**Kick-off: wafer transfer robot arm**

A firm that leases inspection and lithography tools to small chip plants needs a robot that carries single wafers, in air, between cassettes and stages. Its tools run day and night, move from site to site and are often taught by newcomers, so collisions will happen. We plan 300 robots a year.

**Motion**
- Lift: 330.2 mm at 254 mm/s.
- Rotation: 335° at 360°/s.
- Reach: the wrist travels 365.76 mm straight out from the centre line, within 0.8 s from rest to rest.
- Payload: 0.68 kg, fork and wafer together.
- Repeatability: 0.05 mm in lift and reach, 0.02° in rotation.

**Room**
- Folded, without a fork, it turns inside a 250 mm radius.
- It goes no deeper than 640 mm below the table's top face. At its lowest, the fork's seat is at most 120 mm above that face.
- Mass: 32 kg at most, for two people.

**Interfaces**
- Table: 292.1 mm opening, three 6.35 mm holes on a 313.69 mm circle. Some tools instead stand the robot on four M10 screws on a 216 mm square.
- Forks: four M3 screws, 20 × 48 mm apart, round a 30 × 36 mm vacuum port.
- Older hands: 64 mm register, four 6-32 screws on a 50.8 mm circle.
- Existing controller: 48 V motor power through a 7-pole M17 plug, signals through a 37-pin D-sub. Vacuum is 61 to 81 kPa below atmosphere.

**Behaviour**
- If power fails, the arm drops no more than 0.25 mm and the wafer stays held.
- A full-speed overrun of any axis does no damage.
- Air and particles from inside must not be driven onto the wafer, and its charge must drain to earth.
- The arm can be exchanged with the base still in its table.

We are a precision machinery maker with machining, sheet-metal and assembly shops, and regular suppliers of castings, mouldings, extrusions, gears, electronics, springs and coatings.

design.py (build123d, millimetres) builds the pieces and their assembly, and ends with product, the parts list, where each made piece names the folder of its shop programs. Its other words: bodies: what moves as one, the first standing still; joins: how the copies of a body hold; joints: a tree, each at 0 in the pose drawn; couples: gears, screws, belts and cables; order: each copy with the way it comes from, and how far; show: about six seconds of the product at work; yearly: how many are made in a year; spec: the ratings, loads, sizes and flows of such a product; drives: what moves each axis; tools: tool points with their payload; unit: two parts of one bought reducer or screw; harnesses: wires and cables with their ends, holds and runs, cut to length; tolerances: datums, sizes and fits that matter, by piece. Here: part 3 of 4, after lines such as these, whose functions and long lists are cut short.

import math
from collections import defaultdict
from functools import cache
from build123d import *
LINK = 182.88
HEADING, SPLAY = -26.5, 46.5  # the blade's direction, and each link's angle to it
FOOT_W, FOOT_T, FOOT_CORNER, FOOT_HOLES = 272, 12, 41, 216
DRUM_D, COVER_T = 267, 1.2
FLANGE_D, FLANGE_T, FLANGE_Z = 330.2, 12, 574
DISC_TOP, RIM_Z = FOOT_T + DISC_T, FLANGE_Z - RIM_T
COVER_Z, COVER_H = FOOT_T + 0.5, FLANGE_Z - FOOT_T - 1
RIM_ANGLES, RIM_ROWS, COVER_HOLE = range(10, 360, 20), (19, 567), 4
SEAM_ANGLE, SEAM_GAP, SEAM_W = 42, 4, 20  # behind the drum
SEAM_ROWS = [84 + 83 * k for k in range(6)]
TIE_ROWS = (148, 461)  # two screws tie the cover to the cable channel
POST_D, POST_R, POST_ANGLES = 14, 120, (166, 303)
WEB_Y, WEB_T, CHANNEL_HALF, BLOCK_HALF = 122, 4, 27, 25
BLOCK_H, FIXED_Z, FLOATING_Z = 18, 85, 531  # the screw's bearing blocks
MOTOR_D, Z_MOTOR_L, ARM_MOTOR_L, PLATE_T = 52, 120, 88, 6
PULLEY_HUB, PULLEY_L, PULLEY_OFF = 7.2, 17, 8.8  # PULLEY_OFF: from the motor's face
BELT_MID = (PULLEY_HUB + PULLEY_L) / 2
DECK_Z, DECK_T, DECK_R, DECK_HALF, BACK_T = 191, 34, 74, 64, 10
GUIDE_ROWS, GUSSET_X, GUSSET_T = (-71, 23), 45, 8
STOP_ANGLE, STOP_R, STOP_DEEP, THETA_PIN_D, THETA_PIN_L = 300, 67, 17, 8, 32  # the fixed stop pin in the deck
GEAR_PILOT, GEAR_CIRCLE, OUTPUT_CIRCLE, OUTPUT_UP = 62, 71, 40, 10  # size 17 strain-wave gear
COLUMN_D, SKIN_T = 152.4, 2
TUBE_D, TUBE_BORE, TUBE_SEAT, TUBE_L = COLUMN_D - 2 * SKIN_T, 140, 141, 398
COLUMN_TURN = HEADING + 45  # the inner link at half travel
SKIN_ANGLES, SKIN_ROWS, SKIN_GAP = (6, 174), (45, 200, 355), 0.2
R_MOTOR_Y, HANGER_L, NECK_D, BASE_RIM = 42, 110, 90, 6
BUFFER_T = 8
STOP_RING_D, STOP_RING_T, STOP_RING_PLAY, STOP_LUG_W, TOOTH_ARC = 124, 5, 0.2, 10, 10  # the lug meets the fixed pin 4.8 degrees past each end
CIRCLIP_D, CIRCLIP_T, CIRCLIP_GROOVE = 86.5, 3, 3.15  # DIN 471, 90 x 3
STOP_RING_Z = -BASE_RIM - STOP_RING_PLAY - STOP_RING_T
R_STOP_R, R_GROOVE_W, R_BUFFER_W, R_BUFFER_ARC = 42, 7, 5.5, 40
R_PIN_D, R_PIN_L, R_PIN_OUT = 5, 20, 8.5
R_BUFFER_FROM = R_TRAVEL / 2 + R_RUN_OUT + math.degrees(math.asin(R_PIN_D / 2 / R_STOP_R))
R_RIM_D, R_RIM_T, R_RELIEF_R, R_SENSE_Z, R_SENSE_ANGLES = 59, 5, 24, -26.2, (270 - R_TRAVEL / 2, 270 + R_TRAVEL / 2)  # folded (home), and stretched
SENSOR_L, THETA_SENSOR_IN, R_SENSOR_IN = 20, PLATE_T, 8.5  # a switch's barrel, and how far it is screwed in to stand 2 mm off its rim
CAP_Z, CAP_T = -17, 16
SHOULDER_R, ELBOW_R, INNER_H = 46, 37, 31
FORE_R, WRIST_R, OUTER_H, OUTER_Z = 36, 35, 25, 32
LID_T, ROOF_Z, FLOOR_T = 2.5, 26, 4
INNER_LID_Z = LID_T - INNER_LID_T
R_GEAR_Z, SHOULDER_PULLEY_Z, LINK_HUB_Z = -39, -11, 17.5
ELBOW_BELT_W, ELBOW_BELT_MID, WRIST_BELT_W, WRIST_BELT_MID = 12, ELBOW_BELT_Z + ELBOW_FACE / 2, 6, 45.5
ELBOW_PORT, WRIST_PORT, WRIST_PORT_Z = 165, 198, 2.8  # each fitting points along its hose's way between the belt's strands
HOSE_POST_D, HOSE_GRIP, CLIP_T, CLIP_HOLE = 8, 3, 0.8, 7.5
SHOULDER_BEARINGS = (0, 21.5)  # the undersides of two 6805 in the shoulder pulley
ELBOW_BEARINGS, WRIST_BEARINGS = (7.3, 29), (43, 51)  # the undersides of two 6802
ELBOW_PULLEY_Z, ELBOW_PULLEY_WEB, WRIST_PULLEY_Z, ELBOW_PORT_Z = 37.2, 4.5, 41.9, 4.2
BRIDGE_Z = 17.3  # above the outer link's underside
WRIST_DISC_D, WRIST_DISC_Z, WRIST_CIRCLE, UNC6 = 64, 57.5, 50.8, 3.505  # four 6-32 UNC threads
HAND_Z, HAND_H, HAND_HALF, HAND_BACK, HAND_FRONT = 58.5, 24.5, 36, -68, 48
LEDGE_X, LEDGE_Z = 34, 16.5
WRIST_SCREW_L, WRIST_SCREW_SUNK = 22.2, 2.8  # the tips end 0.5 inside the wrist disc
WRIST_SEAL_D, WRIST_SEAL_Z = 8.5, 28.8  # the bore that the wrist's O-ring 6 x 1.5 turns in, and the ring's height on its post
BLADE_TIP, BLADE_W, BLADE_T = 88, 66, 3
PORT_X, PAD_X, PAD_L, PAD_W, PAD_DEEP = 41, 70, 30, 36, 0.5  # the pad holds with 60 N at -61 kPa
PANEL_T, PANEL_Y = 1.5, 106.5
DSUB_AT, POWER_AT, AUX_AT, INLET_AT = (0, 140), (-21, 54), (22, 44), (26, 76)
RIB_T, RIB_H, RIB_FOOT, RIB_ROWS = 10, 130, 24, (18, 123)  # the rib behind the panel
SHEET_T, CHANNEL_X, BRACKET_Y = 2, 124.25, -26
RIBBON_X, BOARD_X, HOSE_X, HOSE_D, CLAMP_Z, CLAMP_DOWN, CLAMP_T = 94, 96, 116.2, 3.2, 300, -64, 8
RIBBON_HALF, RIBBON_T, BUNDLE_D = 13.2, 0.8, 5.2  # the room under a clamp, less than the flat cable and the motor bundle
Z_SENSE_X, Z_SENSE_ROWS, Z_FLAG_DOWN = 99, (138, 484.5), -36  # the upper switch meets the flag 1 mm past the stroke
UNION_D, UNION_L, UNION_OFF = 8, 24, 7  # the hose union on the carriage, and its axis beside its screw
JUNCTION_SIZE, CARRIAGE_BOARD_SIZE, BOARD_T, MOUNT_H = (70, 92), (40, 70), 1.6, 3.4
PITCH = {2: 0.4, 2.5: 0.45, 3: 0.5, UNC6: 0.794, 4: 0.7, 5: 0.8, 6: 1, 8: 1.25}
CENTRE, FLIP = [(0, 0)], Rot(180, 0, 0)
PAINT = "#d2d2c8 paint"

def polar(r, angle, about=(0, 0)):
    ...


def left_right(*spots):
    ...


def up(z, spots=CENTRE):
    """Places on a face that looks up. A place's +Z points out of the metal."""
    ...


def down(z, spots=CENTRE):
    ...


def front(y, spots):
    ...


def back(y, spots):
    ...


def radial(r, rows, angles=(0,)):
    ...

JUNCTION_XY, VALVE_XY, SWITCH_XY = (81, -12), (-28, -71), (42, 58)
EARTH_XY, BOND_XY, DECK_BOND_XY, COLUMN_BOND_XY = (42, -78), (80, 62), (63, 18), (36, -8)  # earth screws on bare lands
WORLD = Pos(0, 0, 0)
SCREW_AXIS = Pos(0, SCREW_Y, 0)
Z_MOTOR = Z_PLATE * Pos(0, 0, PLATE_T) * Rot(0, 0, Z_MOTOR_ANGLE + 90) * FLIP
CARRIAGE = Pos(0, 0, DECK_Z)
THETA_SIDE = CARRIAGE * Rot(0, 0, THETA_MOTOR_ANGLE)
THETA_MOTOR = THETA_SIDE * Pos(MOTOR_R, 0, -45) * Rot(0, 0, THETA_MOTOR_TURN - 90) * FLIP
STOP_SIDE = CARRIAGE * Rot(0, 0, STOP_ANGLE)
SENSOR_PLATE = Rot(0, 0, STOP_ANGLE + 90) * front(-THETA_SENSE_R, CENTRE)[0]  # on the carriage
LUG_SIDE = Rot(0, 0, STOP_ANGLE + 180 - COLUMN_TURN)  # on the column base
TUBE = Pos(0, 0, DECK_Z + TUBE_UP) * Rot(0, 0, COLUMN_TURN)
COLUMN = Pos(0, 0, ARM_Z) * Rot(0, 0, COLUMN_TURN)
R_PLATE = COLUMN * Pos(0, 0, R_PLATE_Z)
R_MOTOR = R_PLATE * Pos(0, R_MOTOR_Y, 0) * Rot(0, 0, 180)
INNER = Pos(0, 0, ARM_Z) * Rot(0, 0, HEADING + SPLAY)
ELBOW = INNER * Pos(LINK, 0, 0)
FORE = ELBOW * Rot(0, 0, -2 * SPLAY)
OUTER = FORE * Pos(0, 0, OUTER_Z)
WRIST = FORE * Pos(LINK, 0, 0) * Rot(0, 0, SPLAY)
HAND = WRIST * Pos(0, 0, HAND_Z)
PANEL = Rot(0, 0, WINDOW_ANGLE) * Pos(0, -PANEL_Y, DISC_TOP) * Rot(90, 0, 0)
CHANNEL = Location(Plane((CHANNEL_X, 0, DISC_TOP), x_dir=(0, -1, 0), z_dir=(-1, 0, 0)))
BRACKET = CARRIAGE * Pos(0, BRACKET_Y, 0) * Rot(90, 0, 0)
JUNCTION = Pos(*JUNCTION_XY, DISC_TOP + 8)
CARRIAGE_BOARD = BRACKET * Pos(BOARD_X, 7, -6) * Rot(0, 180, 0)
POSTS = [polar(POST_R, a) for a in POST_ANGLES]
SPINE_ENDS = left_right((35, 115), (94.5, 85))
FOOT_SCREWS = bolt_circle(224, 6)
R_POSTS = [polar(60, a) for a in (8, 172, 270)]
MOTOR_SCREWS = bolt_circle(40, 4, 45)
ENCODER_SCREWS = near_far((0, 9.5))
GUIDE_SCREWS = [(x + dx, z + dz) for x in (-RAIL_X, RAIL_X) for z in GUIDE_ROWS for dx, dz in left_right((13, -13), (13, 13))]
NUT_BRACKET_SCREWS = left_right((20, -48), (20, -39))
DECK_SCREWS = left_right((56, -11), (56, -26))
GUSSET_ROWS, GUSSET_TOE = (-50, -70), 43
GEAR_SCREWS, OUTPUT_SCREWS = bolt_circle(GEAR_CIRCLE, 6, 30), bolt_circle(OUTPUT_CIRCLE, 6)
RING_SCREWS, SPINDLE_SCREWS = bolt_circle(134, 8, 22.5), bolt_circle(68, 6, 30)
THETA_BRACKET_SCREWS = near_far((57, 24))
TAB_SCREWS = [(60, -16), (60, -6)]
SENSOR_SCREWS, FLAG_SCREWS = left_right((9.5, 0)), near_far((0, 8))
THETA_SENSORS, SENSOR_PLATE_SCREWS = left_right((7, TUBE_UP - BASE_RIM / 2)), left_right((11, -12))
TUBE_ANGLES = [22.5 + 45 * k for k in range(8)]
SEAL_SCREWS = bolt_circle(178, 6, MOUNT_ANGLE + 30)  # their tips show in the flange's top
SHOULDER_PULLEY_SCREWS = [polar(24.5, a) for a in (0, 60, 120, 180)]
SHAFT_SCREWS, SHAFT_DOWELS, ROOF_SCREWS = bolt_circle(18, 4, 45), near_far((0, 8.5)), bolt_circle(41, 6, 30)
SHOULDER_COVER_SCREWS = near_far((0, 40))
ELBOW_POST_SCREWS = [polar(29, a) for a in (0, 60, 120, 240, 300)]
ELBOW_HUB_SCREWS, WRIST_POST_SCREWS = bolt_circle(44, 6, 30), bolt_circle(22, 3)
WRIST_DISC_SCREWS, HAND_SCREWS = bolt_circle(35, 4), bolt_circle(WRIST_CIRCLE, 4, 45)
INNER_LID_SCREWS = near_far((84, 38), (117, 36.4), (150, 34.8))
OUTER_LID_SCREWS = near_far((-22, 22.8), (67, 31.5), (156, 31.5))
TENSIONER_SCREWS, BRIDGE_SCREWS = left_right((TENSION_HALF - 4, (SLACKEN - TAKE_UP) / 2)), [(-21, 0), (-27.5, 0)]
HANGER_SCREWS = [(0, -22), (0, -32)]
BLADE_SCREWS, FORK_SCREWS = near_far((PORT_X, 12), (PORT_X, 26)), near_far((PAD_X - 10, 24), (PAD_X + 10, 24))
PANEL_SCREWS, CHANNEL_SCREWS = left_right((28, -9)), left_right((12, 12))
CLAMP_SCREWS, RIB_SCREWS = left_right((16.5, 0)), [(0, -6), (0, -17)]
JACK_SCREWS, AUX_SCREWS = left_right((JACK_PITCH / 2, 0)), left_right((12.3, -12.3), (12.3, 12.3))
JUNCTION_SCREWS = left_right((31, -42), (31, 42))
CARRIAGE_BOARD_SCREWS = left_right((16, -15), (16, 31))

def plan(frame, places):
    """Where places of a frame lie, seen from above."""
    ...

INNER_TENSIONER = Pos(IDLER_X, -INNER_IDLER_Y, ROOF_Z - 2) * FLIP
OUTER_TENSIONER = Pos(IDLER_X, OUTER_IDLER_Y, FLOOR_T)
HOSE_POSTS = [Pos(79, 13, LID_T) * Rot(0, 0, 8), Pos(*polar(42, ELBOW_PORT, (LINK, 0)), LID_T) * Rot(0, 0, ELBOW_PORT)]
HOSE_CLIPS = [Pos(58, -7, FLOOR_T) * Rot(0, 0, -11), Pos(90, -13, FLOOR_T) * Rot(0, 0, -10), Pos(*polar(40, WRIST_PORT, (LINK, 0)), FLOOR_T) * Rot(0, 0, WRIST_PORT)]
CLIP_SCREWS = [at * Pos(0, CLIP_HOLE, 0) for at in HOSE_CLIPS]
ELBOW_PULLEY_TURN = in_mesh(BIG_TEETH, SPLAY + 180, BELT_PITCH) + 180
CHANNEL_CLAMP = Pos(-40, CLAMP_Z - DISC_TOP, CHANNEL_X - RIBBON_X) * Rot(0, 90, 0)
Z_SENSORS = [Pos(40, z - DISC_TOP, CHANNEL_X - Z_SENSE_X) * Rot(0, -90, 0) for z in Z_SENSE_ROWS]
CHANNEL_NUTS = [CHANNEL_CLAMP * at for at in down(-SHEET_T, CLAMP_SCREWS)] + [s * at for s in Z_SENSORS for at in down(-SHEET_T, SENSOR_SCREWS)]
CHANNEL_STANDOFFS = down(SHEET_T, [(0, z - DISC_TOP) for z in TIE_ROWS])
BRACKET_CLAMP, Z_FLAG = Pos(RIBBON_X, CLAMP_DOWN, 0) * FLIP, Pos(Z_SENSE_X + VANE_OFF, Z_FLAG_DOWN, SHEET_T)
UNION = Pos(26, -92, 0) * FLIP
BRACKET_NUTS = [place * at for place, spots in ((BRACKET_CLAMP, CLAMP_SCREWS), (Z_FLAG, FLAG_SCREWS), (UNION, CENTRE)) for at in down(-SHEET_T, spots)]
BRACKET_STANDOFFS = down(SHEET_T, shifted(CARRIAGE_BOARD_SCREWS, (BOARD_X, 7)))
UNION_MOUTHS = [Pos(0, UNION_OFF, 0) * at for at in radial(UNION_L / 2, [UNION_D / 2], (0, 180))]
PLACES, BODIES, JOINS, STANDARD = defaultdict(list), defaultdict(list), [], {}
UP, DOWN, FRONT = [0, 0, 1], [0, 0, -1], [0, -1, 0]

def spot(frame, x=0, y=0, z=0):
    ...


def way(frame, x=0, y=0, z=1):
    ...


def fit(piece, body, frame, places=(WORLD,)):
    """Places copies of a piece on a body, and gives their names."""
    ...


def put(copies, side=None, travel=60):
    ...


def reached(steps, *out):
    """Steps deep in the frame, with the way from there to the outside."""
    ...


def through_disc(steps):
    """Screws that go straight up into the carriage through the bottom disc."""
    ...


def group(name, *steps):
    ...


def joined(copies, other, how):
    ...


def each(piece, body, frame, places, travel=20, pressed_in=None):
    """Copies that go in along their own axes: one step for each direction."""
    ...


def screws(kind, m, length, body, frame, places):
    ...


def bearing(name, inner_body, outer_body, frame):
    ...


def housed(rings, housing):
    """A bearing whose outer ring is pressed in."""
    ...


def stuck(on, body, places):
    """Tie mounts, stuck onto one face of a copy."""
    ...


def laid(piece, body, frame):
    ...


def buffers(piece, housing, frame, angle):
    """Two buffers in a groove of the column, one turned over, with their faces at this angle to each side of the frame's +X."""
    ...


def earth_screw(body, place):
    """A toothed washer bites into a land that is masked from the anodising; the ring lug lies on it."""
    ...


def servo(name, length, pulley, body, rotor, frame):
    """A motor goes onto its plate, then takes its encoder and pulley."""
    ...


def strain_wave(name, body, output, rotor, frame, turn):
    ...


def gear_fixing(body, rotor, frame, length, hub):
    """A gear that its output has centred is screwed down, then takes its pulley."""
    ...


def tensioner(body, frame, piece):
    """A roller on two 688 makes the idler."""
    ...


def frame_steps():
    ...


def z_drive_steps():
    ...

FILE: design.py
def carriage_steps():
    body, gear = "carriage", CARRIAGE * Pos(0, 0, -DECK_T)
    clamp, plate = gear * Pos(0, 0, OUTPUT_UP), CARRIAGE * SENSOR_PLATE
    gussets = [Location(Plane((x - GUSSET_T / 2, DECK_R, -DECK_T), x_dir=(0, 1, 0), z_dir=(1, 0, 0))) for x in (-GUSSET_X, GUSSET_X)]
    output = clamp * Rot(0, 0, COLUMN_TURN)
    JOINS.append(["Cable sleeve-1", "Inner clamp disc-1", "snap"])  # a barb backs up its press fit
    return [
        group("carriage",
              put(fit("Carriage deck", body, CARRIAGE)),
              put(joined(fit("Theta stop pin", body, STOP_SIDE, up(-STOP_DEEP, [(STOP_R, 0)])), "Carriage deck-1", "press"), UP),
              put(fit("Back plate", body, CARRIAGE, front(DECK_R + BACK_T, CENTRE)), [0, 1, 0]),
              *screws("Cap", 5, 20, body, CARRIAGE, back(DECK_R + BACK_T, DECK_SCREWS)),
              put(fit("Gusset", body, CARRIAGE, gussets), DOWN),
              *screws("Flush", 4, 16, body, CARRIAGE, back(DECK_R + BACK_T, left_right(*[(GUSSET_X, z) for z in GUSSET_ROWS]))),
              *screws("Cap", 4, 16, body, CARRIAGE, down(-DECK_T - 8, left_right((GUSSET_X, GUSSET_TOE)))),
              stuck("Carriage deck-1", body, [gear * Pos(x, y, 0) * Rot(0, 0, a) * FLIP for x, y, a in ((8, -65, -68), (31, -47, -35))])),
        put(["@carriage"], FRONT, 20),
        *reached(screws("Cap", 4, 10, body, CARRIAGE, front(DECK_R + 4.4, [at for at in GUIDE_SCREWS if at[1] < 0])), [0, -220, 0]),
        *reached(screws("Cap", 4, 10, body, CARRIAGE, front(DECK_R + 4.4, [at for at in GUIDE_SCREWS if at[1] > 0])), [0, -40, 20], [0, -180, 0]),
        *screws("Cap", 4, 12, body, CARRIAGE, front(DECK_R + 4.4, NUT_BRACKET_SCREWS)),
        put(strain_wave("Theta", body, "column", "theta input", gear, COLUMN_TURN), DOWN, 40),
        put(fit("Gear shim", "column", output), UP),
        put(fit("Inner clamp disc", "column", output), UP),
        *screws("Cap", 3, 12, "column", output, up(6, OUTPUT_SCREWS)),
        put(joined(fit("Cable sleeve", "column", output, up(-57)), "Inner clamp disc-1", "press"), UP, 90),
        put(bearing("Main bearing", "column", body, CARRIAGE * Pos(0, 0, -16)), UP),
        put(fit("Outer clamp ring", body, STOP_SIDE, up(0)), UP),
        *screws("Flush", 4, 12, body, STOP_SIDE, up(5, RING_SCREWS)),
        group("column base",
              put(fit("Column base", "column", TUBE)),
              put(buffers("Theta stop", "Column base-1", TUBE * LUG_SIDE * Pos(0, 0, -BASE_RIM), TOOTH_ARC / 2), DOWN),
              put(fit("Stop ring", "column", TUBE * LUG_SIDE, up(STOP_RING_Z)), DOWN),
              put(joined(fit("Circlip", "column", TUBE, up(STOP_RING_Z - CIRCLIP_T)), "Column base-1", "snap"), DOWN),
              put(fit("Column frame", "column", TUBE), UP),
              *screws("Flush", 4, 10, "column", TUBE, radial(TUBE_D / 2 - 0.22, [6], TUBE_ANGLES))),
        put(["@column base"], UP, 400),
        *reached(screws("Cap", 4, 30, "column", TUBE, up(-15, SPINDLE_SCREWS)), [0, 0, 420]),
        *gear_fixing(body, "theta input", gear, 16, Pos(0, 0, -44)),
        group("theta motor",
              put(fit("Theta motor bracket", body, THETA_SIDE, up(-DECK_T - 17))),
              *servo("Arm motor", ARM_MOTOR_L, "Motor pulley", body, "theta rotor", THETA_MOTOR)),
        put(["@theta motor"], way(THETA_SIDE, 1, 0, 0), 90),
        laid("Theta belt", body, THETA_SIDE * Pos(0, 0, -DECK_T - 44 + BELT_MID)),
        *through_disc(screws("Cap", 5, 25, body, THETA_SIDE, down(-DECK_T - 17, THETA_BRACKET_SCREWS))),
        put(fit("Sensor plate", body, plate), way(plate)),
        *screws("Cap", 3, 12, body, plate, up(PLATE_T, SENSOR_PLATE_SCREWS)),
        *each("Theta sensor", body, plate, up(PLATE_T, THETA_SENSORS)),
    ]


EARTH, BASE_BOND = up(DISC_TOP, [EARTH_XY, BOND_XY])
DECK_BOND, COLUMN_BOND = CARRIAGE * down(-DECK_T, [DECK_BOND_XY])[0], R_PLATE * down(0, [COLUMN_BOND_XY])[0]
SHAFT = INNER * Pos(0, 0, R_GEAR_Z + OUTPUT_UP)
SHOULDER_BRIDGE, ELBOW_BRIDGE = R_PLATE * FLIP, OUTER * Pos(0, 0, BRIDGE_Z)
LINK_HUB, WRIST_POST = INNER * Pos(0, 0, LINK_HUB_Z), OUTER * Pos(LINK, 0, FLOOR_T)


def column_steps():
    body, cap, pulley = "column", COLUMN * Pos(0, 0, CAP_Z), COLUMN * Pos(0, 0, SHOULDER_PULLEY_Z)
    gear = COLUMN * Pos(0, 0, R_GEAR_Z)
    return [
        group("shoulder shaft",
              put(fit("Shoulder shaft", "inner link", SHAFT)),
              put(joined(fit("Vacuum stem", "inner link", SHAFT, down(10)), "Shoulder shaft-1", "press"), DOWN),
              put(joined(fit("Dowel", "inner link", LINK_HUB, up(-6, SHAFT_DOWELS)), "Shoulder shaft-1", "press"), UP),
              {"put": fit("O-ring 4x1", "inner link", SHAFT, up(-69.4)), "in_place": "opened"}),
        group("r gear",
              put(strain_wave("R", body, "inner link", "r input", gear, SPLAY - 45)),
              put(fit("Gear shim", "inner link", SHAFT), UP),
              put(["@shoulder shaft"], UP, 80),
              *screws("Cap", 3, 12, "inner link", SHAFT, up(R_RIM_T, OUTPUT_SCREWS))),
        group("r motor",
              put(fit("R motor plate", body, R_PLATE)),
              *servo("Arm motor", ARM_MOTOR_L, "Motor pulley", body, "r rotor", R_MOTOR),
              put(fit("Cable hanger", body, R_PLATE, up(-SHEET_T)), DOWN),
              *screws("Button", 3, 8, body, R_PLATE, down(-SHEET_T, HANGER_SCREWS)),
              *earth_screw(body, COLUMN_BOND)),
        group("shoulder bridge",
              put(fit("Vacuum bridge", body, SHOULDER_BRIDGE)),
              *each("Hose barb", body, SHOULDER_BRIDGE, radial(10, [2.5]))),
        group("r drive",
              put(fit("Shoulder pulley", body, pulley)),
              put(housed(bearing("Bearing 6805", "inner link", body, pulley), "Shoulder pulley-1"), DOWN),
              put(fit("Shoulder sleeve", "inner link", pulley, up(7)), UP),
              put(housed(bearing("Bearing 6805", "inner link", body, pulley * Pos(0, 0, SHOULDER_BEARINGS[1])), "Shoulder pulley-1"), UP),
              put(fit("Column cap", body, cap), DOWN),
              *screws("Cap", 4, 12, body, cap, down(2, SHOULDER_PULLEY_SCREWS)),
              put(buffers("R stop", "Column cap-1", cap * Rot(0, 0, 180) * Pos(0, 0, CAP_T - BUFFER_T), R_BUFFER_FROM), UP),
              put(fit("Gear spacer", body, gear), DOWN),
              put(["@r gear"], DOWN, 70),
              *gear_fixing(body, "r input", gear, 40, Pos(0, 0, -27) * FLIP),
              *each("R sensor", body, COLUMN, radial(40, [R_SENSE_Z], R_SENSE_ANGLES)),
              *screws("Set", 4, 16, body, cap, down(-8, R_POSTS)),
              put(fit("R motor post", body, R_PLATE, up(PLATE_T, R_POSTS)), DOWN),
              put(["@r motor"], DOWN),
              laid("R belt", body, R_PLATE * Pos(0, 0, PULLEY_OFF + BELT_MID)),
              *screws("Cap", 4, 14, body, R_PLATE, down(0, R_POSTS)),
              put(["@shoulder bridge"], DOWN, 160),
              *screws("Cap", 2.5, 8, body, SHOULDER_BRIDGE, up(2.3, BRIDGE_SCREWS))),
        put(["@r drive"], UP, 260),
        *screws("Flush", 4, 10, body, TUBE, radial(TUBE_D / 2 - 0.22, [TUBE_L - 6], TUBE_ANGLES)),
    ]


def on_panel(at, z=PANEL_T):
    return PANEL * Pos(*at, z)


VALVE, SWITCH = Pos(*VALVE_XY, DISC_TOP), Pos(*SWITCH_XY, DISC_TOP)

def electric_steps():
    return [
        group("cable bracket",
              put(fit("Cable bracket", "carriage", BRACKET)),
              *each("Clinch nut", "carriage", BRACKET, BRACKET_NUTS, 10, "Cable bracket-1"),
              *each("Board standoff", "carriage", BRACKET, BRACKET_STANDOFFS, -15, "Cable bracket-1"),
              put(fit("Home flag", "carriage", BRACKET * Z_FLAG), FRONT),
              *screws("Button", 3, 5, "carriage", BRACKET * Z_FLAG, up(COVER_T, FLAG_SCREWS)),
              stuck("Cable bracket-1", "carriage", [BRACKET * Pos(60, -78, 0) * Rot(0, 0, -30) * FLIP]),
              *each("Hose union", "carriage", BRACKET, [UNION], 50),
              *screws("Button", 3, 8, "carriage", BRACKET * UNION, up(UNION_D / 2)),
              stuck("Cable bracket-1", "carriage", [CARRIAGE * Pos(-6, 0, -92) * Rot(0, 90, 90)]),
              put(fit("Carriage board", "carriage", CARRIAGE_BOARD), way(CARRIAGE_BOARD)),
              *screws("Button", 3, 6, "carriage", CARRIAGE_BOARD, up(BOARD_T, CARRIAGE_BOARD_SCREWS))),
        put(["@cable bracket"], DOWN, 30),
        *through_disc(screws("Cap", 4, 10, "carriage", CARRIAGE, down(-DECK_T - SHEET_T, TAB_SCREWS))),
        *through_disc(earth_screw("carriage", DECK_BOND)),
        group("cable channel",
              put(fit("Cable channel", "base", CHANNEL)),
              *each("Clinch nut", "base", CHANNEL, CHANNEL_NUTS, 10, "Cable channel-1"),
              *each("Cover standoff", "base", CHANNEL, CHANNEL_STANDOFFS, -15, "Cable channel-1"),
              stuck("Cable channel-1", "base", front(-42, [(Z_SENSE_X, z) for z in range(105, 436, 110)])),
              stuck("Cable channel-1", "base", back(42, [(115.5, z) for z in (120, 260)])),
              *each("Home sensor", "base", CHANNEL, Z_SENSORS),
              *screws("Button", 3, 8, "base", CHANNEL, [s * at for s in Z_SENSORS for at in up(2.8, SENSOR_SCREWS)])),
        put(["@cable channel"], [1, 0, 0], 70),
        *screws("Cap", 4, 10, "base", CHANNEL, back(SHEET_T, CHANNEL_SCREWS)),
        *reached([stuck("Bottom disc-1", "base", up(DISC_TOP, [(6, 88)]))], [0, -220, 0]),
        put(fit("Board spacer", "base", JUNCTION, up(-8, JUNCTION_SCREWS)), UP, 20),
        *reached([put(fit("Junction board", "base", JUNCTION), UP, 5)], [0, -160, 0]),
        *reached(screws("Button", 3, 6, "base", JUNCTION, up(BOARD_T, JUNCTION_SCREWS)), [0, 0, 6], [0, -180, 0]),
        *earth_screw("base", EARTH),
        put(fit("Panel rib", "base", PANEL * Rot(0, 90, 0)), way(PANEL)),
        *screws("Cap", 5, 16, "base", WORLD, down(FOOT_T + 7, plan(PANEL, back(0, RIB_SCREWS)))),
        group("panel",
              put(fit("Connector panel", "base", PANEL)),
              put(fit("Signal socket", "base", on_panel(DSUB_AT, 0)), way(PANEL, z=-1)),
              *each("Jack post", "base", on_panel(DSUB_AT), up(0, JACK_SCREWS))),
        put(["@panel"], way(PANEL)),
        *screws("Button", 3, 8, "base", PANEL, up(PANEL_T, [(0, z) for z in RIB_ROWS])),
        *reached(screws("Cap", 4, 10, "base", PANEL, back(PANEL_T, PANEL_SCREWS)), way(PANEL, z=-1.5), [0, 0, 600]),
        put(fit("Power socket", "base", on_panel(POWER_AT)) + fit("Scanner socket", "base", on_panel(AUX_AT))
            + fit("Vacuum inlet", "base", on_panel(INLET_AT)), way(PANEL)),
        put(fit("Power socket nut", "base", on_panel(POWER_AT, 0) * FLIP) + fit("Inlet nut", "base", on_panel(INLET_AT, 0) * FLIP), way(PANEL, z=-1), 20),
        *screws("Button", 3, 8, "base", on_panel(AUX_AT), up(2.5, AUX_SCREWS)),
        *each("Nut M3", "base", on_panel(AUX_AT, 0), down(0, AUX_SCREWS), 15),
        put(fit("Loop clamp", "base", CHANNEL * CHANNEL_CLAMP), FRONT, 10),
        *reached(screws("Button", 3, 12, "base", CHANNEL * CHANNEL_CLAMP, up(CLAMP_T, CLAMP_SCREWS)), [0, 0, 300], [100, 0, 0]),
        *reached([put(fit("Loop clamp", "carriage", BRACKET * BRACKET_CLAMP), [0, 1, 0], 22),
                  *screws("Button", 3, 12, "carriage", BRACKET * BRACKET_CLAMP, up(CLAMP_T, CLAMP_SCREWS))], [0, 10, 0], [0, 0, 400], [100, 0, 0]),
    ]


def closing_steps():
    halves, top = [TUBE, TUBE * Rot(0, 0, 180)], FLANGE_Z + FLANGE_T
    lowered = [way(TUBE, 0, -21, 0), [0, 0, 400]]  # each skin is let down in front of the column
    return [
        {"put": fit("Column skin", "column", halves[0]), "path": lowered, "turn": {"at": [0, 0, 0], "axis": UP, "angle": 180}},
        {"put": fit("Column skin", "column", halves[1]), "path": lowered},
        *screws("Flush", 2, 6, "column", WORLD, [half * at for half in halves for at in radial(COLUMN_D / 2 - 0.01, SKIN_ROWS, SKIN_ANGLES)]),
        put(fit("Frame post", "base", WORLD, up(DISC_TOP, POSTS)), UP),
        *screws("Cap", 6, 20, "base", WORLD, down(FOOT_T + 6.5, POSTS)),
        group("flange",
              put(fit("Top flange", "base", Pos(0, 0, RIM_Z))),
              put(fit("Seal ring", "base", Pos(0, 0, FLANGE_Z)), DOWN),
              put(fit("Seal retainer", "base", Pos(0, 0, FLANGE_Z - COVER_T)), DOWN),
              *screws("Button", 3, 12, "base", WORLD, down(FLANGE_Z - COVER_T, SEAL_SCREWS))),
        put(["@flange"], UP, 80),
        *screws("Cap", 5, 30, "base", WORLD, up(top - 5, SPINE_ENDS)),
        *screws("Cap", 6, 30, "base", WORLD, up(top - 6, POSTS)),
    ]


def pivot(piece, sleeve, inner_body, outer_body, frame, place, heights):
    """A housing takes a 6802 from each end, against its land, with a sleeve between their inner rings."""
    housing = fit(piece, outer_body, frame, [place])
    low, high = (housed(bearing("Bearing 6802", inner_body, outer_body, frame * Pos(0, 0, z)), housing[0]) for z in heights)
    return group(piece.lower(), put(housing), put(low, DOWN), put(fit(sleeve, inner_body, frame, up(heights[0] + 5)), UP), put(high, UP))


def with_barb(piece, body, frame, port):
    return group(piece.lower(), put(fit(piece, body, frame)), *each("Hose barb", body, frame, port))


def arm_steps():
    inner, outer, disc, blade = "inner link", "outer link", WRIST * Pos(0, 0, WRIST_DISC_Z), HAND * Pos(0, 0, LEDGE_Z)
    return [
        group("elbow post",
              put(fit("Elbow post", inner, ELBOW)),
              *screws("Set", 5, 5, inner, ELBOW, down(-3)),
              *each("Hose barb", inner, ELBOW, radial(11, [ELBOW_PORT_Z], [ELBOW_PORT])),
              {"put": fit("O-ring 4x1", inner, ELBOW, up(48.7)), "in_place": "opened"}),
        with_barb("Link hub", inner, LINK_HUB, radial(24, [5.5])),
        pivot("Elbow hub", "Elbow sleeve", inner, outer, FORE, WORLD, ELBOW_BEARINGS),
        group("inner link",
              put(fit("Inner link", inner, INNER)),
              put(joined(fit("Stop pin", inner, INNER, up(-R_PIN_OUT, [(-R_STOP_R, 0)])), "Inner link-1", "press"), DOWN),
              put(["@link hub"], DOWN),
              *screws("Flush", 3, 8, inner, INNER, up(INNER_H - SHEET_T, ROOF_SCREWS)),
              *tensioner(inner, INNER * INNER_TENSIONER, "Idler roller"),
              put(["@elbow hub"], UP),
              laid("Elbow belt", inner, INNER * Pos(0, 0, ELBOW_BELT_MID)),
              put(["@elbow post"], DOWN),
              *screws("Flush", 3, 10, inner, ELBOW, down(-3, ELBOW_POST_SCREWS)),
              put(fit("Preload nut", inner, ELBOW, up(ELBOW_BEARINGS[1] + 5)), UP)),
        put(fit("O-ring 6x1.5", inner, LINK_HUB, up(2.4)), UP),
        put(["@inner link"], UP),  # with its tensioner drawn back, the belt springs out to the pocket's wall and passes the pulley's chamfer
        *screws("Cap", 3, 12, inner, LINK_HUB, up(7.5, SHAFT_SCREWS)),
        put(fit("Inner lid", inner, INNER, up(INNER_LID_Z)), way(INNER, 0, -1, 0), 100),
        *screws("Flush", 2.5, 8, inner, INNER, down(INNER_LID_Z, INNER_LID_SCREWS)),
        put(fit("Shoulder cover", inner, INNER, up(INNER_H - SHEET_T)), UP),
        *screws("Flush", 2, 6, inner, INNER, up(INNER_H, SHOULDER_COVER_SCREWS)),
        with_barb("Wrist post", outer, WRIST_POST, radial(14, [WRIST_PORT_Z], [WRIST_PORT])),
        group("outer link",
              put(fit("Outer link", outer, OUTER)),
              put(["@wrist post"], UP),
              *screws("Flush", 3, 8, outer, WRIST_POST, down(-FLOOR_T, WRIST_POST_SCREWS)),
              *tensioner(outer, OUTER * OUTER_TENSIONER, "Wrist idler roller")),
        put(["@outer link"], UP),
        *screws("Flush", 3, 10, outer, OUTER, up(FLOOR_T, ELBOW_HUB_SCREWS)),
        put(fit("Elbow pulley", inner, FORE * Rot(0, 0, ELBOW_PULLEY_TURN), up(ELBOW_PULLEY_Z)), UP),
        laid("Wrist belt", outer, FORE * Pos(0, 0, WRIST_BELT_MID)),
        pivot("Wrist pulley", "Wrist sleeve", outer, "hand", WRIST, Pos(0, 0, WRIST_PULLEY_Z), WRIST_BEARINGS),
        put(["@wrist pulley"], UP),
        put(fit("Preload nut", outer, WRIST_POST, up(20)), UP),
        put(fit("Pulley nut", inner, ELBOW, up(ELBOW_PULLEY_Z + ELBOW_PULLEY_WEB)), UP),
        {"put": fit("O-ring 6x1.5", outer, WRIST_POST, up(WRIST_SEAL_Z)), "in_place": "opened"},
        with_barb("Vacuum bridge", outer, ELBOW_BRIDGE, radial(10, [2.5])),
        put(["@vacuum bridge"], UP),
        *screws("Cap", 2.5, 8, outer, ELBOW_BRIDGE, up(2.3, BRIDGE_SCREWS)),
        put(fit("Hose clip", outer, OUTER, HOSE_CLIPS), UP),
        *screws("Button", 3, 5, outer, OUTER * Pos(0, 0, 2 * CLIP_T), CLIP_SCREWS),
        put(fit("Outer lid", outer, OUTER, up(OUTER_H - LID_T)), UP),
        *screws("Flush", 2.5, 8, outer, OUTER, up(OUTER_H, OUTER_LID_SCREWS)),
        put(fit("Wrist disc", "hand", disc), UP),
        *screws("Flush", 3, 10, "hand", disc, up(5, WRIST_DISC_SCREWS)),
        put(fit("Wrist block", "hand", HAND), UP),
        *each("Wrist screw", "hand", HAND, up(HAND_H - WRIST_SCREW_SUNK, HAND_SCREWS), 35),
        *screws("Flush", 8, 12, "hand", HAND, up(HAND_H)),
        *screws("Set", 5, 5, "hand", HAND, radial(HAND_FRONT, [11])),
        put(fit("O-ring 4x1", "hand", blade, up(-0.4, [(PORT_X, 0)])), UP),
        group("blade", put(fit("Blade", "hand", blade)), put(joined(fit("Blade strip", "hand", blade, up(0, [(PORT_X, 0)])), "Blade-1", "glue"), DOWN)),
        put(["@blade"], UP),
        *screws("Flush", 3, 8, "hand", blade, up(BLADE_T, BLADE_SCREWS)),
    ]


SIGNAL_PLUG = on_panel(DSUB_AT, PANEL_T + 5)


def cover_steps():
    return [
        put(fit("Drum cover", "base", Pos(0, 0, COVER_Z)), DOWN, 600),
        *screws("Cover", 3, 6, "base", WORLD, radial(DRUM_D / 2, RIM_ROWS, RIM_ANGLES)),
        *screws("Cap", 3, 6, "base", WORLD, radial(DRUM_D / 2, TIE_ROWS)),
        put(fit("Seam strip", "base", Pos(0, 0, COVER_Z) * Rot(0, 0, SEAM_ANGLE)), [*polar(1, SEAM_ANGLE), 0]),
        *screws("Cover", 3, 8, "base", WORLD, radial(DRUM_D / 2 + COVER_T, SEAM_ROWS, [SEAM_ANGLE])),
        put(fit("Foot plate", "base", WORLD), DOWN),
        *screws("Cap", 6, 16, "base", WORLD, down(6.5, FOOT_SCREWS)),
        put(fit("Signal plug", "base", SIGNAL_PLUG), way(PANEL)),
        *each("Thumb screw", "base", SIGNAL_PLUG, up(9, JACK_SCREWS), 60),
        put(fit("Power plug", "base", on_panel(POWER_AT)), way(PANEL)),
    ]


# Set screws, preload nuts and the screws of everything that moves take thread locker; the three plugs in the vacuum passages take sealant.
# The ball nut's screws are tightened after the carriage has run its stroke. The R belt is tensioned before its vacuum bridge is centred.
# Fits, threads, earth lands and the faces of bolted and glued joints are masked from all coats. The arm's bearings have conductive grease and the
# blade a conductive PTFE coat, so that a wafer's charge drains to the earthed column.
# A motor's flanged pulley takes its belt before the motor is screwed down; the Z pinion is slid up its shaft with the belt on it.
# Service: the drum cover springs open at its seam, which frees the Z belt, both motors, the boards, the valve and the cable loop.
# The column's wires unplug at the carriage board and its hose at the union; with their two ties cut, the theta belt passes over their ends.
# With the carriage raised and propped, the flange slides up the column and frees the brake.
# The skins slide down off the cap's screws, and the R drive lifts out, drawing its unplugged wires and hose through the cable sleeve.
# The arm comes off by four screws under the shoulder cover, and its belts are changed on the bench.
ORDER = [*frame_steps(), *z_drive_steps(), *carriage_steps(), *column_steps(), *electric_steps(), *closing_steps(), *arm_steps(), *cover_steps()]


# ---------------------------------------------------------------- wiring inside the drum
# The controller stands in a cabinet of its own, with the supplies, the three servo amplifiers and the pendant's stop button.
# Rails:  48 V pulsed, from the amplifiers through the power cable: Z 4 A and theta 2.4 A, or 9 and 5.3 A for 0.3 s at most; R 2 A at most, as it is held to 9 Nm.
#         24 V 0.5 A with its own return 0V, and 5 V 0.5 A, through the signal cable. Robot and scanner each have a self-resetting fuse.
# Z motor: Z amplifier, harnesses Power and Base. Z encoder: RS-422 counter input, harnesses Base and Signal.
# Theta and R motors: their amplifiers, harnesses Power, Feed, and Theta or Column; they cross Z apart from the flat cable, in a tinned copper braid
#         whose tail is spliced to the earth wire at its foot. From the boards to the motors, each motor's leads are a twisted pair.
# Encoders: each has a screened cable of four twisted pairs, whose screen is earthed at the board. The switch lines have 4k7 and 22 nF filters.
# Theta and R encoders, home and limit switches: RS-422 counter and switch inputs, harnesses Theta or Column, Loop and Signal.
# Z home and Z limit: switch inputs, harnesses Z switches and Signal. Vacuum switch: input VAC_OK, its own lead and harness Signal.
# Brake and vacuum valve: Q1 and Q2 on the junction board, their own leads. Without power the brake closes and the valve keeps the vacuum on.
#         A two-way suppressor lies across the brake's coil, so that its current dies quickly and the arm is caught at once.
# Stop button: on the pendant; in the controller it cuts the 48 V and BRAKE_ON. Only VALVE_ON lets a wafer go.
# Scanner socket: 24 V and two inputs, harnesses Scanner and Signal.
# Earth: power cable to its own screw in the bottom disc; harnesses Feed and Column take it on to the carriage and the column.
def motor_nets(axis):
    return [f"{axis}_M1", f"{axis}_M2"]


def encoder_nets(axis):
    return ["+5V", "GND", *(f"{axis}_{line}" for line in ("A", "AN", "B", "BN", "I", "IN"))]


def screened(nets):
    return [*nets, "PE"]


def switch_nets(signal):
    return ["+5V", signal, "GND"]


# Each board's headers: kind, (x, y, turn), and the nets from pin 1 on
LOOP_NETS = [*encoder_nets("T"), "T_HOME", "T_LIMIT", "R_HOME", "R_LIMIT", *encoder_nets("R")]
JUNCTION_HEADERS = {
    "J1": ("JST PHD 34", (8.3, -39, 0), ["+24V_FEED", "0V", "SCAN_1", "SCAN_2", "BRAKE_ON", "VALVE_ON", "VAC_OK", "GND", *encoder_nets("Z"),
                                         *LOOP_NETS[2:12], *LOOP_NETS[14:], "Z_HOME", "Z_LIMIT"]),
    "J2": ("Mini-Fit 2x3", (-25, -8, 90), ["Z_M1", "T_M1", "R_M1", "Z_M2", "T_M2", "R_M2"]),
    "J3": ("IDC 20", (RIBBON_X - JUNCTION_XY[0], 30, 90), LOOP_NETS),
    "J4": ("Mini-Fit 2x1", (-25, -21, 90), motor_nets("Z")),
    "J5": ("JST PHD 10", (2, 16, 0), screened(encoder_nets("Z"))),
    "J6": ("JST XH 2", (-29, 28, 90), ["+24V", "BRAKE"]),
    "J7": ("JST PH 2", (-29, -31, 0), ["+24V", "VALVE"]),
    "J8": ("JST XH 3", (-15, 39, 0), ["+24V", "VAC_OK", "0V"]),
    "J9": ("JST PH 6", (24, -22, 0), switch_nets("Z_HOME") + switch_nets("Z_LIMIT")),
    "J10": ("JST PH 4", (-19, -40, 0), ["SCAN_1", "SCAN_2", "0V", "SCAN_FEED"]),
    "J11": ("Micro-Fit 2x2", (-25, 10, 90), ["R_M1", "T_M1", "R_M2", "T_M2"]),
}
CARRIAGE_HEADERS = {
    "J1": ("IDC 20", (BOARD_X - RIBBON_X, -27, 270), LOOP_NETS),  # pin 1 lies toward the column, as on the junction board: the flat cable runs untwisted
    "J2": ("Micro-Fit 2x1", (13.5, 19, 0), motor_nets("T")),
    "J3": ("JST PHD 16", (-1, -13, 0), screened(encoder_nets("T")) + switch_nets("T_HOME") + switch_nets("T_LIMIT")),
    "J4": ("Micro-Fit 2x2", (-13, 19, 0), ["R_M1", "PE", "R_M2"]),
    "J5": ("JST PHD 10", (11, -3, 0), screened(encoder_nets("R"))),  # the plugs of J4 to J7 pass through the cable sleeve one by one
    "J6": ("JST PH 3", (-1, -3, 0), switch_nets("R_HOME")),
    "J7": ("JST PH 4", (-12, -3, 0), switch_nets("R_LIMIT")),
    "J8": ("Micro-Fit 2x3", (1.5, 19, 0), ["R_M1", "PE", "T_M1", "R_M2", "PE", "T_M2"]),
}
COLOURS = {"GND": "black", "0V": "black", "+5V": "red", "+24V": "orange", "FEED": "orange", "M1": "red", "M2": "blue", "A": "yellow", "AN": "brown",
           "B": "green", "BN": "grey", "I": "violet", "IN": "pink", "PE": "green-yellow"}
HOSE = {"kind": "PU hose 3.2x2", "d": HOSE_D}


def junction(ref, **more):
    return {"board": "Junction board-1", "ref": ref, **more}


def carriage(ref, **more):
    return {"board": "Carriage board-1", "ref": ref, **more}


def end(copy, by, place, **more):
    """A wire's end, which leaves along the place's +Z with its pins along X."""
    return {"on": copy, "by": by, "at": spot(place), "out": way(place), "row": way(place, 1, 0, 0), **more}


def leftward(frame, x, y, z):
    return frame * Pos(x, y, z) * Rot(0, -90, 90)


def motor_lead(copy, frame, length):
    return end(copy, "lead", leftward(frame, -MOTOR_D / 2, 0, 30 - length))


def encoder_plug(copy, frame, length):
    return end(copy, "JST PHD 10", leftward(frame, -26, 0, -length - 8))


def barb_end(copy, place, length=6.5):
    return end(copy, "fitting", place * Pos(0, 0, length))


def lug(k, place, out):
    """A ring lug on the toothed washer of an earth screw."""
    return {"on": f"Button screw M4x8-{k}", "by": "ring M4", "at": spot(place, z=0.5), "out": out, "row": way(place)}


def tied(copy, place, off):
    """A tie round a bundle that runs along the place's Y, with its middle off above the place."""
    return {"tie": copy, "at": spot(place, z=off), "along": way(place, 0, 1, 0)}


def mounted(k, bundle):
    return tied(f"Tie mount-{k}", PLACES["Tie mount"][k - 1], MOUNT_H + bundle / 2)


def colour(net):
    return COLOURS.get(net.split("_")[-1], "white")


def wires(nets, a, b, first=1, size="AWG26 PTFE", amps=0.1):
    """Pins 1 on of end a go to pins first on of end b."""
    return [[net, f"{a}.{k + 1}", f"{b}.{k + first}", f"{size} {colour(net)}", amps] for k, net in enumerate(nets)]


def power_wire(net, a, b):
    return [net, a, b, f"AWG22 PTFE {colour(net)}", 0 if net == "PE" else 2.4]


def twisted_pair(nets, a, b, gauge, amps, pins=((1, 1), (2, 2))):
    return {"kind": f"2xAWG{gauge} twisted pair PTFE robot cable", "d": {20: 2.7, 22: 2.3, 26: 1.75}[gauge], "from": a, "to": b,
            "cores": [[net, str(i), str(j), colour(net), amps] for net, (i, j) in zip(nets, pins)]}


def encoder_cable(axis):
    """Supply, A, B and index each have a pair; pin 9 takes the screen's drain wire, and is open inside the encoder."""
    return {"kind": "4x2x0.08 screened twisted-pair robot cable", "d": 3.8, "from": "encoder", "to": "count",
            "cores": [[net, str(k), str(k), colour(net), 0.1] for k, net in enumerate(encoder_nets(axis), 1)] + [["PE", "9", "9", "screen", 0]]}


def sensor_lead(piece, k, screwed_in):
    return end(f"{piece}-{k}", "lead", PLACES[piece][k - 1] * Pos(0, 0, SENSOR_L - screwed_in))


def panel_harnesses():
    cups = on_panel(DSUB_AT, -6) * FLIP
    pins = {str(k + 1): spot(cups, 1.385 * (k - 16.5), 1.42 * (-1) ** k) for k in range(34)}
    post = Pos(*POSTS[1], 0) * Rot(0, 0, 210) * Rot(90, 0, 0)
    signals, power = JUNCTION_HEADERS["J1"][2], JUNCTION_HEADERS["J2"][2]
    pairs = [k for k, net in enumerate(signals) if f"{net}N" in signals]
    return [
        {"name": "Signal", "after": "Frame post-2",
         "ends": {"socket": end("Signal socket-1", "solder", cups, pins=pins), "board": junction("J1")},
         "holds": {"post": tied("Frame post-2", post * Pos(0, 115, 0), POST_D / 2 + 4)},
         "runs": [["socket", 82, [11, -90, 162], [24, -91, 150], [48, -96, 136], "post", 105, [70, -78, 80], [87, -55, 70], "board"]],
         "wires": [wire for k, wire in enumerate(wires(signals, "socket", "board", amps=0.4)) if k not in pairs and k - 1 not in pairs],
         "cables": [twisted_pair(signals[k:k + 2], "socket", "board", 26, 0.1, ((k + 1, k + 1), (k + 2, k + 2))) for k in pairs]},
        {"name": "Power", "after": "Frame post-2",
         "ends": {"socket": end("Power socket-1", "solder", on_panel(POWER_AT, PANEL_T - 14) * FLIP, pitch=1.8), "board": junction("J2"),
                  "earth": lug(4, EARTH, [-1, 0, 0])},
         "holds": {"fork": {"at": [-6, -76, 64], "along": [1, 1, 0]}},
         "runs": [["socket", 28, "fork", 90, [25, -52, 62], [48, -32, 70], "board"], ["fork", 65, [10, -68, 50], [18, -80, 34], "earth"]],
         "wires": wires(power, "socket", "board", size="AWG20 PTFE", amps=4) + [["PE", "socket.7", "earth.1", "AWG20 PTFE green-yellow"]]},
        {"name": "Scanner", "after": "Frame post-2",
         "ends": {"socket": end("Scanner socket-1", "solder", on_panel(AUX_AT, PANEL_T - 10) * FLIP, pitch=3), "board": junction("J10")},
         "runs": [["socket", 75, [38, -72, 62], [56, -56, 60], "board"]],
         "wires": wires(JUNCTION_HEADERS["J10"][2], "socket", "board")},
    ]


def base_harnesses():
    post = Pos(*POSTS[0], 0) * Rot(0, 0, 100) * Rot(90, 0, 0)
    sensors = [leftward(CHANNEL * at * Rot(0, 0, 180), -12.5, 0, 1.4) for at in Z_SENSORS]
    valve, switch = ([unit * at for at in radial(16, [7], (0, 180))] for unit in (VALVE, SWITCH))
    lead = lambda name, copy, place, ref, amps, *via: {
        "name": name, "after": "Junction board-1", "ends": {"unit": end(copy, "lead", place), "board": junction(ref)},
        "runs": [["unit", *via, "board"]], "wires": wires(JUNCTION_HEADERS[ref][2], "unit", "board", amps=amps)}
    return [
        {"name": "Base", "after": "Frame post-1",
         "ends": {"motor": motor_lead("Z motor stator-1", Z_MOTOR, Z_MOTOR_L), "encoder": encoder_plug("Encoder-1", Z_MOTOR, Z_MOTOR_L),
                  "drive": junction("J4"), "count": junction("J5"),
                  "valve": barb_end("Vacuum valve-1", valve[1], 4), "switch": barb_end("Vacuum switch-1", switch[1], 4)},
         "holds": {"high": tied("Frame post-1", post * Pos(0, 150, 0), POST_D / 2 + 3), "low": tied("Frame post-1", post * Pos(0, 72, 0), POST_D / 2 + 3),
                   "left": mounted(1, 7), "rear": mounted(2, 7), "floor": {"by": "tape", "on": "Bottom disc-1", "at": [12, -48, DISC_TOP + 1.4], "along": [1, -1, 0]}},
         "runs": [["encoder", 86, "high", 79, "low", 75, [-92, 20, 38], "left", 53, "rear", 146, [20, 40, 46], [46, 18, 66], [68, 6, 68], "count"], ["motor", 39, "high"],
                  ["rear", 118, [0, 36, 31], [4, -20, 29], "floor", 85, [32, -48, 46], [46, -37, 72], "drive"], ["valve", 135, [-76, -54, 33], [-82, 0, 33], "left"], ["rear", 44, "switch"]],
         "cables": [twisted_pair(motor_nets("Z"), "motor", "drive", 20, 4), encoder_cable("Z"), {**HOSE, "from": "valve", "to": "switch"}]},
        {"name": "Z switches", "after": "Junction board-1",
         "ends": {"home": end("Home sensor-1", "lead", sensors[0]), "limit": end("Home sensor-2", "lead", sensors[1]), "board": junction("J9")},
         "holds": {name: mounted(k, 2.6) for k, name in enumerate(("low", "second", "third", "high"), 7)},
         "runs": [["limit", 65, [79, -44, 478], [92, -48, 462], "high", 111, "third", 111, "second", 111, "low", 70, [102, -45, 60], "board"],
                  ["home", 55, [79, -44, 137], [92, -48, 126], "low"]],
         "wires": wires(switch_nets("Z_HOME"), "home", "board") + wires(switch_nets("Z_LIMIT"), "limit", "board", 4)},
        {"name": "Brake", "after": "Junction board-1",
         "ends": {"unit": end("Brake body-1", "lead", SCREW_AXIS * radial(23.5, [FLOATING_Z + 18], [90])[0]), "board": junction("J6")},
         "holds": {"floor": mounted(13, 1.8),
                   **{f"t{k}": {"by": "tape", "on": "Spine-1", "at": [0, WEB_Y + WEB_T + 1, 510 - 140 * k], "along": UP} for k in range(4)}},
         "runs": [["unit", 44, "t0", 140.2, "t1", 140.2, "t2", 140.2, "t3", 88, [0, 126, 45], "floor", 112, [16, 62, 46], [44, 24, 60], "board"]],
         "wires": wires(JUNCTION_HEADERS["J6"][2], "unit", "board", amps=0.25)},
        lead("Valve", "Vacuum valve-1", VALVE * back(6, [(8, 18)])[0], "J7", 0.05, 95, [0, -48, 46], [40, -43, 55]),
        lead("Vacuum switch", "Vacuum switch-1", SWITCH * Pos(10, 0, 17), "J8", 0.05, 55),
        {"name": "Inlet hose", "after": "Inlet nut-1",
         "ends": {"inlet": barb_end("Vacuum inlet-1", on_panel(INLET_AT) * FLIP, 11), "valve": barb_end("Vacuum valve-1", valve[0], 4)},
         "runs": [["inlet", 110, [36, -76, 90], [28, -72, 50], "valve"]], "cables": [{**HOSE, "from": "inlet", "to": "valve"}]},
    ]


def clamped(k, x, off):
    """A hold under a loop clamp, at x in the robot's frame."""
    _, y, z = spot(PLACES["Loop clamp"][k - 1], z=off)
    return {"by": f"Loop clamp-{k}", "at": [x, y, z], "along": UP, "row": [1, 0, 0], "after": f"Loop clamp-{k}"}

def moving_harnesses():
    hanger = R_PLATE * Pos(0, -8, 0) * Rot(-90, 0, 0)
    post = R_PLATE * Pos(*R_POSTS[2], 38) * Rot(-90, 0, 0)
    fed = CARRIAGE_HEADERS["J8"][2]
    union = [barb_end("Hose union-1", BRACKET * UNION * at, 0) for at in UNION_MOUTHS]
    return [
        {"name": "Loop", "after": "Junction board-1",
         "ends": {"base": junction("J3", exit=[0, 1, 0]), "carriage": carriage("J1", exit=DOWN)},
         "holds": {"fixed": clamped(1, RIBBON_X, RIBBON_T / 2), "moving": clamped(2, RIBBON_X, RIBBON_T / 2),
                   **{name: {"by": "tape", "on": "Cable channel-1", "at": [RIBBON_X, 42.6, z], "along": UP, "row": [1, 0, 0]}
                      for name, z in (("low", 85), ("middle", 185), ("high", 285))}},
         "runs": [["base", 55, "low", 100.5, "middle", 100.5, "high", 85, [RIBBON_X, 48, 318], [RIBBON_X, 42, 329], [RIBBON_X, 36, 320], "fixed"],
                  ["fixed", 308, [RIBBON_X, 36, 115], [RIBBON_X, 7, 82], [RIBBON_X, -22, 105], "moving", 50, "carriage"]],
         "cables": [{"kind": "ribbon 20-way", "from": "base", "to": "carriage",
                     "cores": [[net, str(k), str(k), "grey", 0.2] for k, net in enumerate(LOOP_NETS, 1)]}]},
        {"name": "Theta", "after": "Junction board-1",
         "ends": {"motor": motor_lead("Arm motor stator-1", THETA_MOTOR, ARM_MOTOR_L), "encoder": encoder_plug("Encoder-2", THETA_MOTOR, ARM_MOTOR_L),
                  "home": sensor_lead("Theta sensor", 1, THETA_SENSOR_IN), "limit": sensor_lead("Theta sensor", 2, THETA_SENSOR_IN),
                  "drive": carriage("J2"), "count": carriage("J3")},
         "holds": {"front": mounted(3, 6), "side": mounted(4, 6),
                   "plate": {"by": "tape", "on": "Sensor plate-1", "at": spot(CARRIAGE * SENSOR_PLATE, 0, -6, PLATE_T + 1.3), "along": UP},
                   "tab": {"by": "tape", "on": "Cable bracket-1", "at": spot(CARRIAGE, 51, 3, -DECK_T - SHEET_T - 1.3), "along": [0.5, 1, 0]}},
         "runs": [["encoder", 132, [-14, -92, 224], [-16, -84, 195], [-14, -75, 166], "front", 30, "side", 140, [41, -27, 148], [52, -2, 142], [76, 12, 143], [95, 13, 166], "count"],
                  ["motor", 85, [-26, -88, 194], [-21, -78, 166], [-10, -72, 153], "front"],
                  ["home", 38, [46, -90, 202], "plate", 58, [38, -68, 160], [28, -58, 151], "side"], ["limit", 38, [55, -85, 202], "plate"],
                  ["side", 56, [41, -30, 149], [46, -14, 150], "tab", 105, [64, 9, 147], [78, 8, 156], [82, 12, 200], "drive"]],
         "wires": wires(switch_nets("T_HOME"), "home", "count", 10) + wires(switch_nets("T_LIMIT"), "limit", "count", 13),
         "cables": [twisted_pair(motor_nets("T"), "motor", "drive", 22, 2.4), encoder_cable("T")]},
        {"name": "Feed", "after": "Junction board-1",
         "ends": {"feed": junction("J11"), "fed": carriage("J8"), "screen": {"by": "splice", "at": [114, 52, 94], "along": UP},
                  "disc": lug(1, BASE_BOND, [1, 0, 0]), "deck": lug(3, DECK_BOND, [1, 0, 0]),
                  "switch": barb_end("Vacuum switch-1", SWITCH * radial(16, [7])[0], 4), "union": union[0]},
         "holds": {"fixed": clamped(1, HOSE_X, BUNDLE_D / 2), "moving": clamped(2, HOSE_X, BUNDLE_D / 2), "foot": mounted(11, 5.8), "head": mounted(12, 5.8),
                   "floor": {"by": "tape", "on": "Bottom disc-1", "at": [86, 47, DISC_TOP + 1.5], "along": [1, 0, 0]},
                   "split": {"at": [HOSE_X, -19, 146], "along": [0, 0.4, 1]}},
         "runs": [["switch", 130, [100, 52, 42], "foot"],
                  ["feed", 95, [58, 16, 66], [68, 42, 48], "floor", 110, [108, 48, 46], "foot"], ["disc", 80, [108, 56, 44], "screen"],
                  {"via": ["screen", 27, "foot"], "cover": "grey braid"},
                  {"via": ["foot", 140.2, "head", 125, [112, 60, 310], [115, 50, 330], "fixed", 308, [HOSE_X, 36, 115], [HOSE_X, 7, 84], "moving", 20, "split"],
                   "cover": "grey braid"},
                  ["split", 135, [112, -4, 154], [100, 4, 140], [78, -6, 108], [56, -20, 93], "union"],
                  ["split", 92, [116, 0, 178], [105, 10, 208], "fed"], ["fed", 80, [90, 12, 206], [83, 18, 168], "deck"]],
         "wires": [*[power_wire(net, f"feed.{k}", f"fed.{fed.index(net) + 1}") for k, net in enumerate(JUNCTION_HEADERS["J11"][2], 1)],
                   power_wire("PE", "disc.1", "screen.1"), power_wire("PE", "screen.1", "fed.2"), power_wire("PE", "fed.5", "deck.1")],
         "cables": [{**HOSE, "from": "switch", "to": "union"}]},
        {"name": "Column", "after": "Junction board-1",
         "ends": {"motor": motor_lead("Arm motor stator-2", R_MOTOR, ARM_MOTOR_L), "encoder": encoder_plug("Encoder-3", R_MOTOR, ARM_MOTOR_L),
                  "home": sensor_lead("R sensor", 1, R_SENSOR_IN), "limit": sensor_lead("R sensor", 2, R_SENSOR_IN),
                  "drive": carriage("J4"), "count": carriage("J5"), "homing": carriage("J6"), "limiting": carriage("J7"),
                  "column": lug(2, COLUMN_BOND, way(R_PLATE, 0, -1, 0)), "union": union[1], "bridge": barb_end("Hose barb-1", PLACES["Hose barb"][0])},
         "holds": {"fan": {"at": [88, 15, 160], "along": UP}, "plate": mounted(5, 6), "finger": mounted(6, 7.2),
                   "low": tied("Cable hanger-1", hanger * Pos(0, HANGER_L - 10, 0), 3.8), "high": tied("Cable hanger-1", hanger * Pos(0, 55, 0), 2.6),
                   "post": tied("R motor post-3", post, 6.5)},
         "runs": [["fan", 70, [72, -4, 134], "plate", 112, [42, -13, 82], [22, -6, 70], [5, -1, 80], "finger",
                   324, [0, 0, 115], [0, 0, 180], "low", 45.5, "high", 75, spot(R_PLATE, 28, -2, -18), "bridge"],
                  ["union", 92, [-2, -22, 82], [-4, -10, 72], "finger"],
                  ["fan", 49.5, "count"], ["fan", 52, "homing"], ["fan", 56, "limiting"], ["fan", 72, [104, 14, 204], "drive"],
                  ["low", 146, spot(R_PLATE, 20, -18, -72), spot(R_PLATE, 52, -8, -80), spot(R_PLATE, 56, 26, -92), "encoder"],
                  ["low", 100, spot(R_PLATE, 20, 6, -68), spot(R_PLATE, 40, 30, -60), "motor"],
                  ["high", 90, spot(R_PLATE, 26, -28, -22), "column"],
                  ["high", 140, spot(R_PLATE, -22, -16, -28), spot(R_PLATE, -32, -46, 2), "post", 70, spot(R_PLATE, -32, -52, 64), "home"],
                  ["post", 70, spot(R_PLATE, 32, -52, 64), "limit"]],
         "wires": [power_wire("PE", "drive.2", "column.1"), *wires(switch_nets("R_HOME"), "home", "homing"), *wires(switch_nets("R_LIMIT"), "limit", "limiting")],
         "cables": [twisted_pair(motor_nets("R"), "motor", "drive", 22, 2.4, ((1, 1), (2, 3))), encoder_cable("R"), {**HOSE, "from": "union", "to": "bridge"}]},
    ]


def gripped(copy, place, off, **more):
    """A hold on a hose that runs along the place's X, with its middle off above the place."""
    return {"by": copy, "at": spot(place, z=off), "along": way(place, 1, 0, 0), **more}


def link_hose(name, after, a, b, holds, *via):
    ends = {side: barb_end(f"Hose barb-{k}", PLACES["Hose barb"][k - 1]) for side, k in (("a", a), ("b", b))}
    return {"name": name, "after": after, "ends": ends, "holds": holds, "runs": [["a", *via, "b"]], "cables": [{**HOSE, "from": "a", "to": "b"}]}


def outside_cable(name, plug, cable, sheath, far, *via):
    """From the panel down to the floor, and on toward the controller."""
    return {"name": name, "ends": {"plug": plug, "on": {"by": "open", "at": [*far, cable["d"] / 2 + 0.2], "out": [-0.45, 0.9, 0]}},
            "runs": [{"via": ["plug", *via, "on"], "cover": sheath}], "cables": [{**cable, "from": "plug", "to": "on"}]}


HARNESSES = [
    *panel_harnesses(), *base_harnesses(), *moving_harnesses(),
    link_hose("Inner link hose", "@elbow post", 3, 2, {f"post {k}": gripped("Inner link-1", INNER * at, HOSE_D / 2) for k, at in enumerate(HOSE_POSTS, 1)},
              56, "post 1", 64, "post 2", 24.6),
    link_hose("Outer link hose", "@vacuum bridge", 5, 4,
              {f"clip {k}": gripped(f"Hose clip-{k}", at, HOSE_GRIP / 2 + CLIP_T, after=f"Hose clip-{k}") for k, at in enumerate(PLACES["Hose clip"], 1)},
              45.5, "clip 1", 32.7, "clip 2", 55.5, "clip 3", 19.6),
    outside_cable("Signal cable", end("Signal socket-1", "D-sub 37", SIGNAL_PLUG * Pos(0, 0, 50), drawn="Signal plug-1"),
                  {"kind": "signal cable", "d": 9.5, "amps": 0.4}, "white sleeve", (145, -410), 355, [18, -240, 125], [50, -285, 50], [95, -325, 12]),
    outside_cable("Power cable", end("Power socket-1", "M17 7", on_panel(POWER_AT, PANEL_T + 44), drawn="Power plug-1"),
                  {"kind": "motor cable", "d": 11.5, "amps": 4}, "grey sleeve", (82, -410), 295, [2, -235, 55], [35, -310, 10]),
    {"name": "Supply hose",
     "ends": {"inlet": barb_end("Vacuum inlet-1", on_panel(INLET_AT), 12), "free": {"by": "open", "at": [-22, -190, 205], "out": [-0.3, -0.2, -0.9]}},
     "runs": [["inlet", 265, [38, -165, 96], [6, -200, 86], [-30, -197, 122], "free"]],
     "cables": [{"kind": "PU hose 4x2.5", "d": 4, "from": "inlet", "to": "free"}]},
]


# ---------------------------------------------------------------- the list of pieces
def thread(male, d, place, length, pitch=None):
    """A thread that starts at a place and runs along its -Z."""
    return {"male": male, "d": d, "pitch": pitch or PITCH[d], "from": spot(place), "to": spot(place, z=-length)}


def stud(d, pitch, top, foot):
    return thread(True, d, Pos(0, 0, top), top - foot, pitch)


def holes(d, places, length):
    return [thread(False, d, at, length) for at in places]


def made(material, finish, *names, **more):
    return {name: {"folder": name.lower().replace(" ", "_"), "material": material, "finish": finish, **more} for name in names}


def bought(what, finish, grams, threads=(), **more):
    return {"bought": what, "finish": finish, "grams": grams, **({"threads": list(threads)} if threads else {}), **more}


def motor_pieces(name, what, length, grams):
    threads = holes(3, up(0, MOTOR_SCREWS), 7) + holes(2.5, down(-length, ENCODER_SCREWS), 6)
    return {f"{name} stator": bought(what, "black paint", grams[0], threads), f"{name} rotor": bought(what, "steel", grams[1])}


def gear_pieces(name, ratio):
    what = f"strain wave reducer, size 17, {ratio}:1, hollow shaft without lip seals, 0.08 Nm drag at 3000 rpm"
    return {f"{name} gear case": bought(what, "blackened steel", 370),
            f"{name} flexspline": bought(what, "steel", 160, holes(3, up(OUTPUT_UP, OUTPUT_SCREWS), 8)),
            f"{name} wave generator": bought(what, "steel", 120)}


GUIDE = "linear guide, size 15, rail 490 with two ball blocks"
BALL_SCREW = "ball screw 16 x 10 with flanged nut and machined ends"
BRAKE = "spring-applied brake size 02, 24 V 6 W, 0.75 Nm"
MAIN_BEARING = "crossed roller bearing RB8016, 80 x 120 x 16"
ANGULAR = "angular contact ball bearing 7001, 12 x 28 x 8"
PIECES = {
    **made("aluminium 6061-T6", "black anodised", "Foot plate", "Wrist block"),
    **made("aluminium 6061-T6", "black paint", "Blade"),
    **made("aluminium 5052-H32", "black anodised", "Blade strip"),
    **made("aluminium 5052-H32", PAINT, "Drum cover", "Seam strip", "Column skin"),
    **made("aluminium 5052-H32", "aluminium", "Cable channel", "Cable bracket", "Cable hanger", "Seal retainer", "Home flag"),
    **made("aluminium 6063-T6", "aluminium", "Spine"),
    **made("aluminium 7075-T6", "aluminium", "Inner link", "Outer link"),
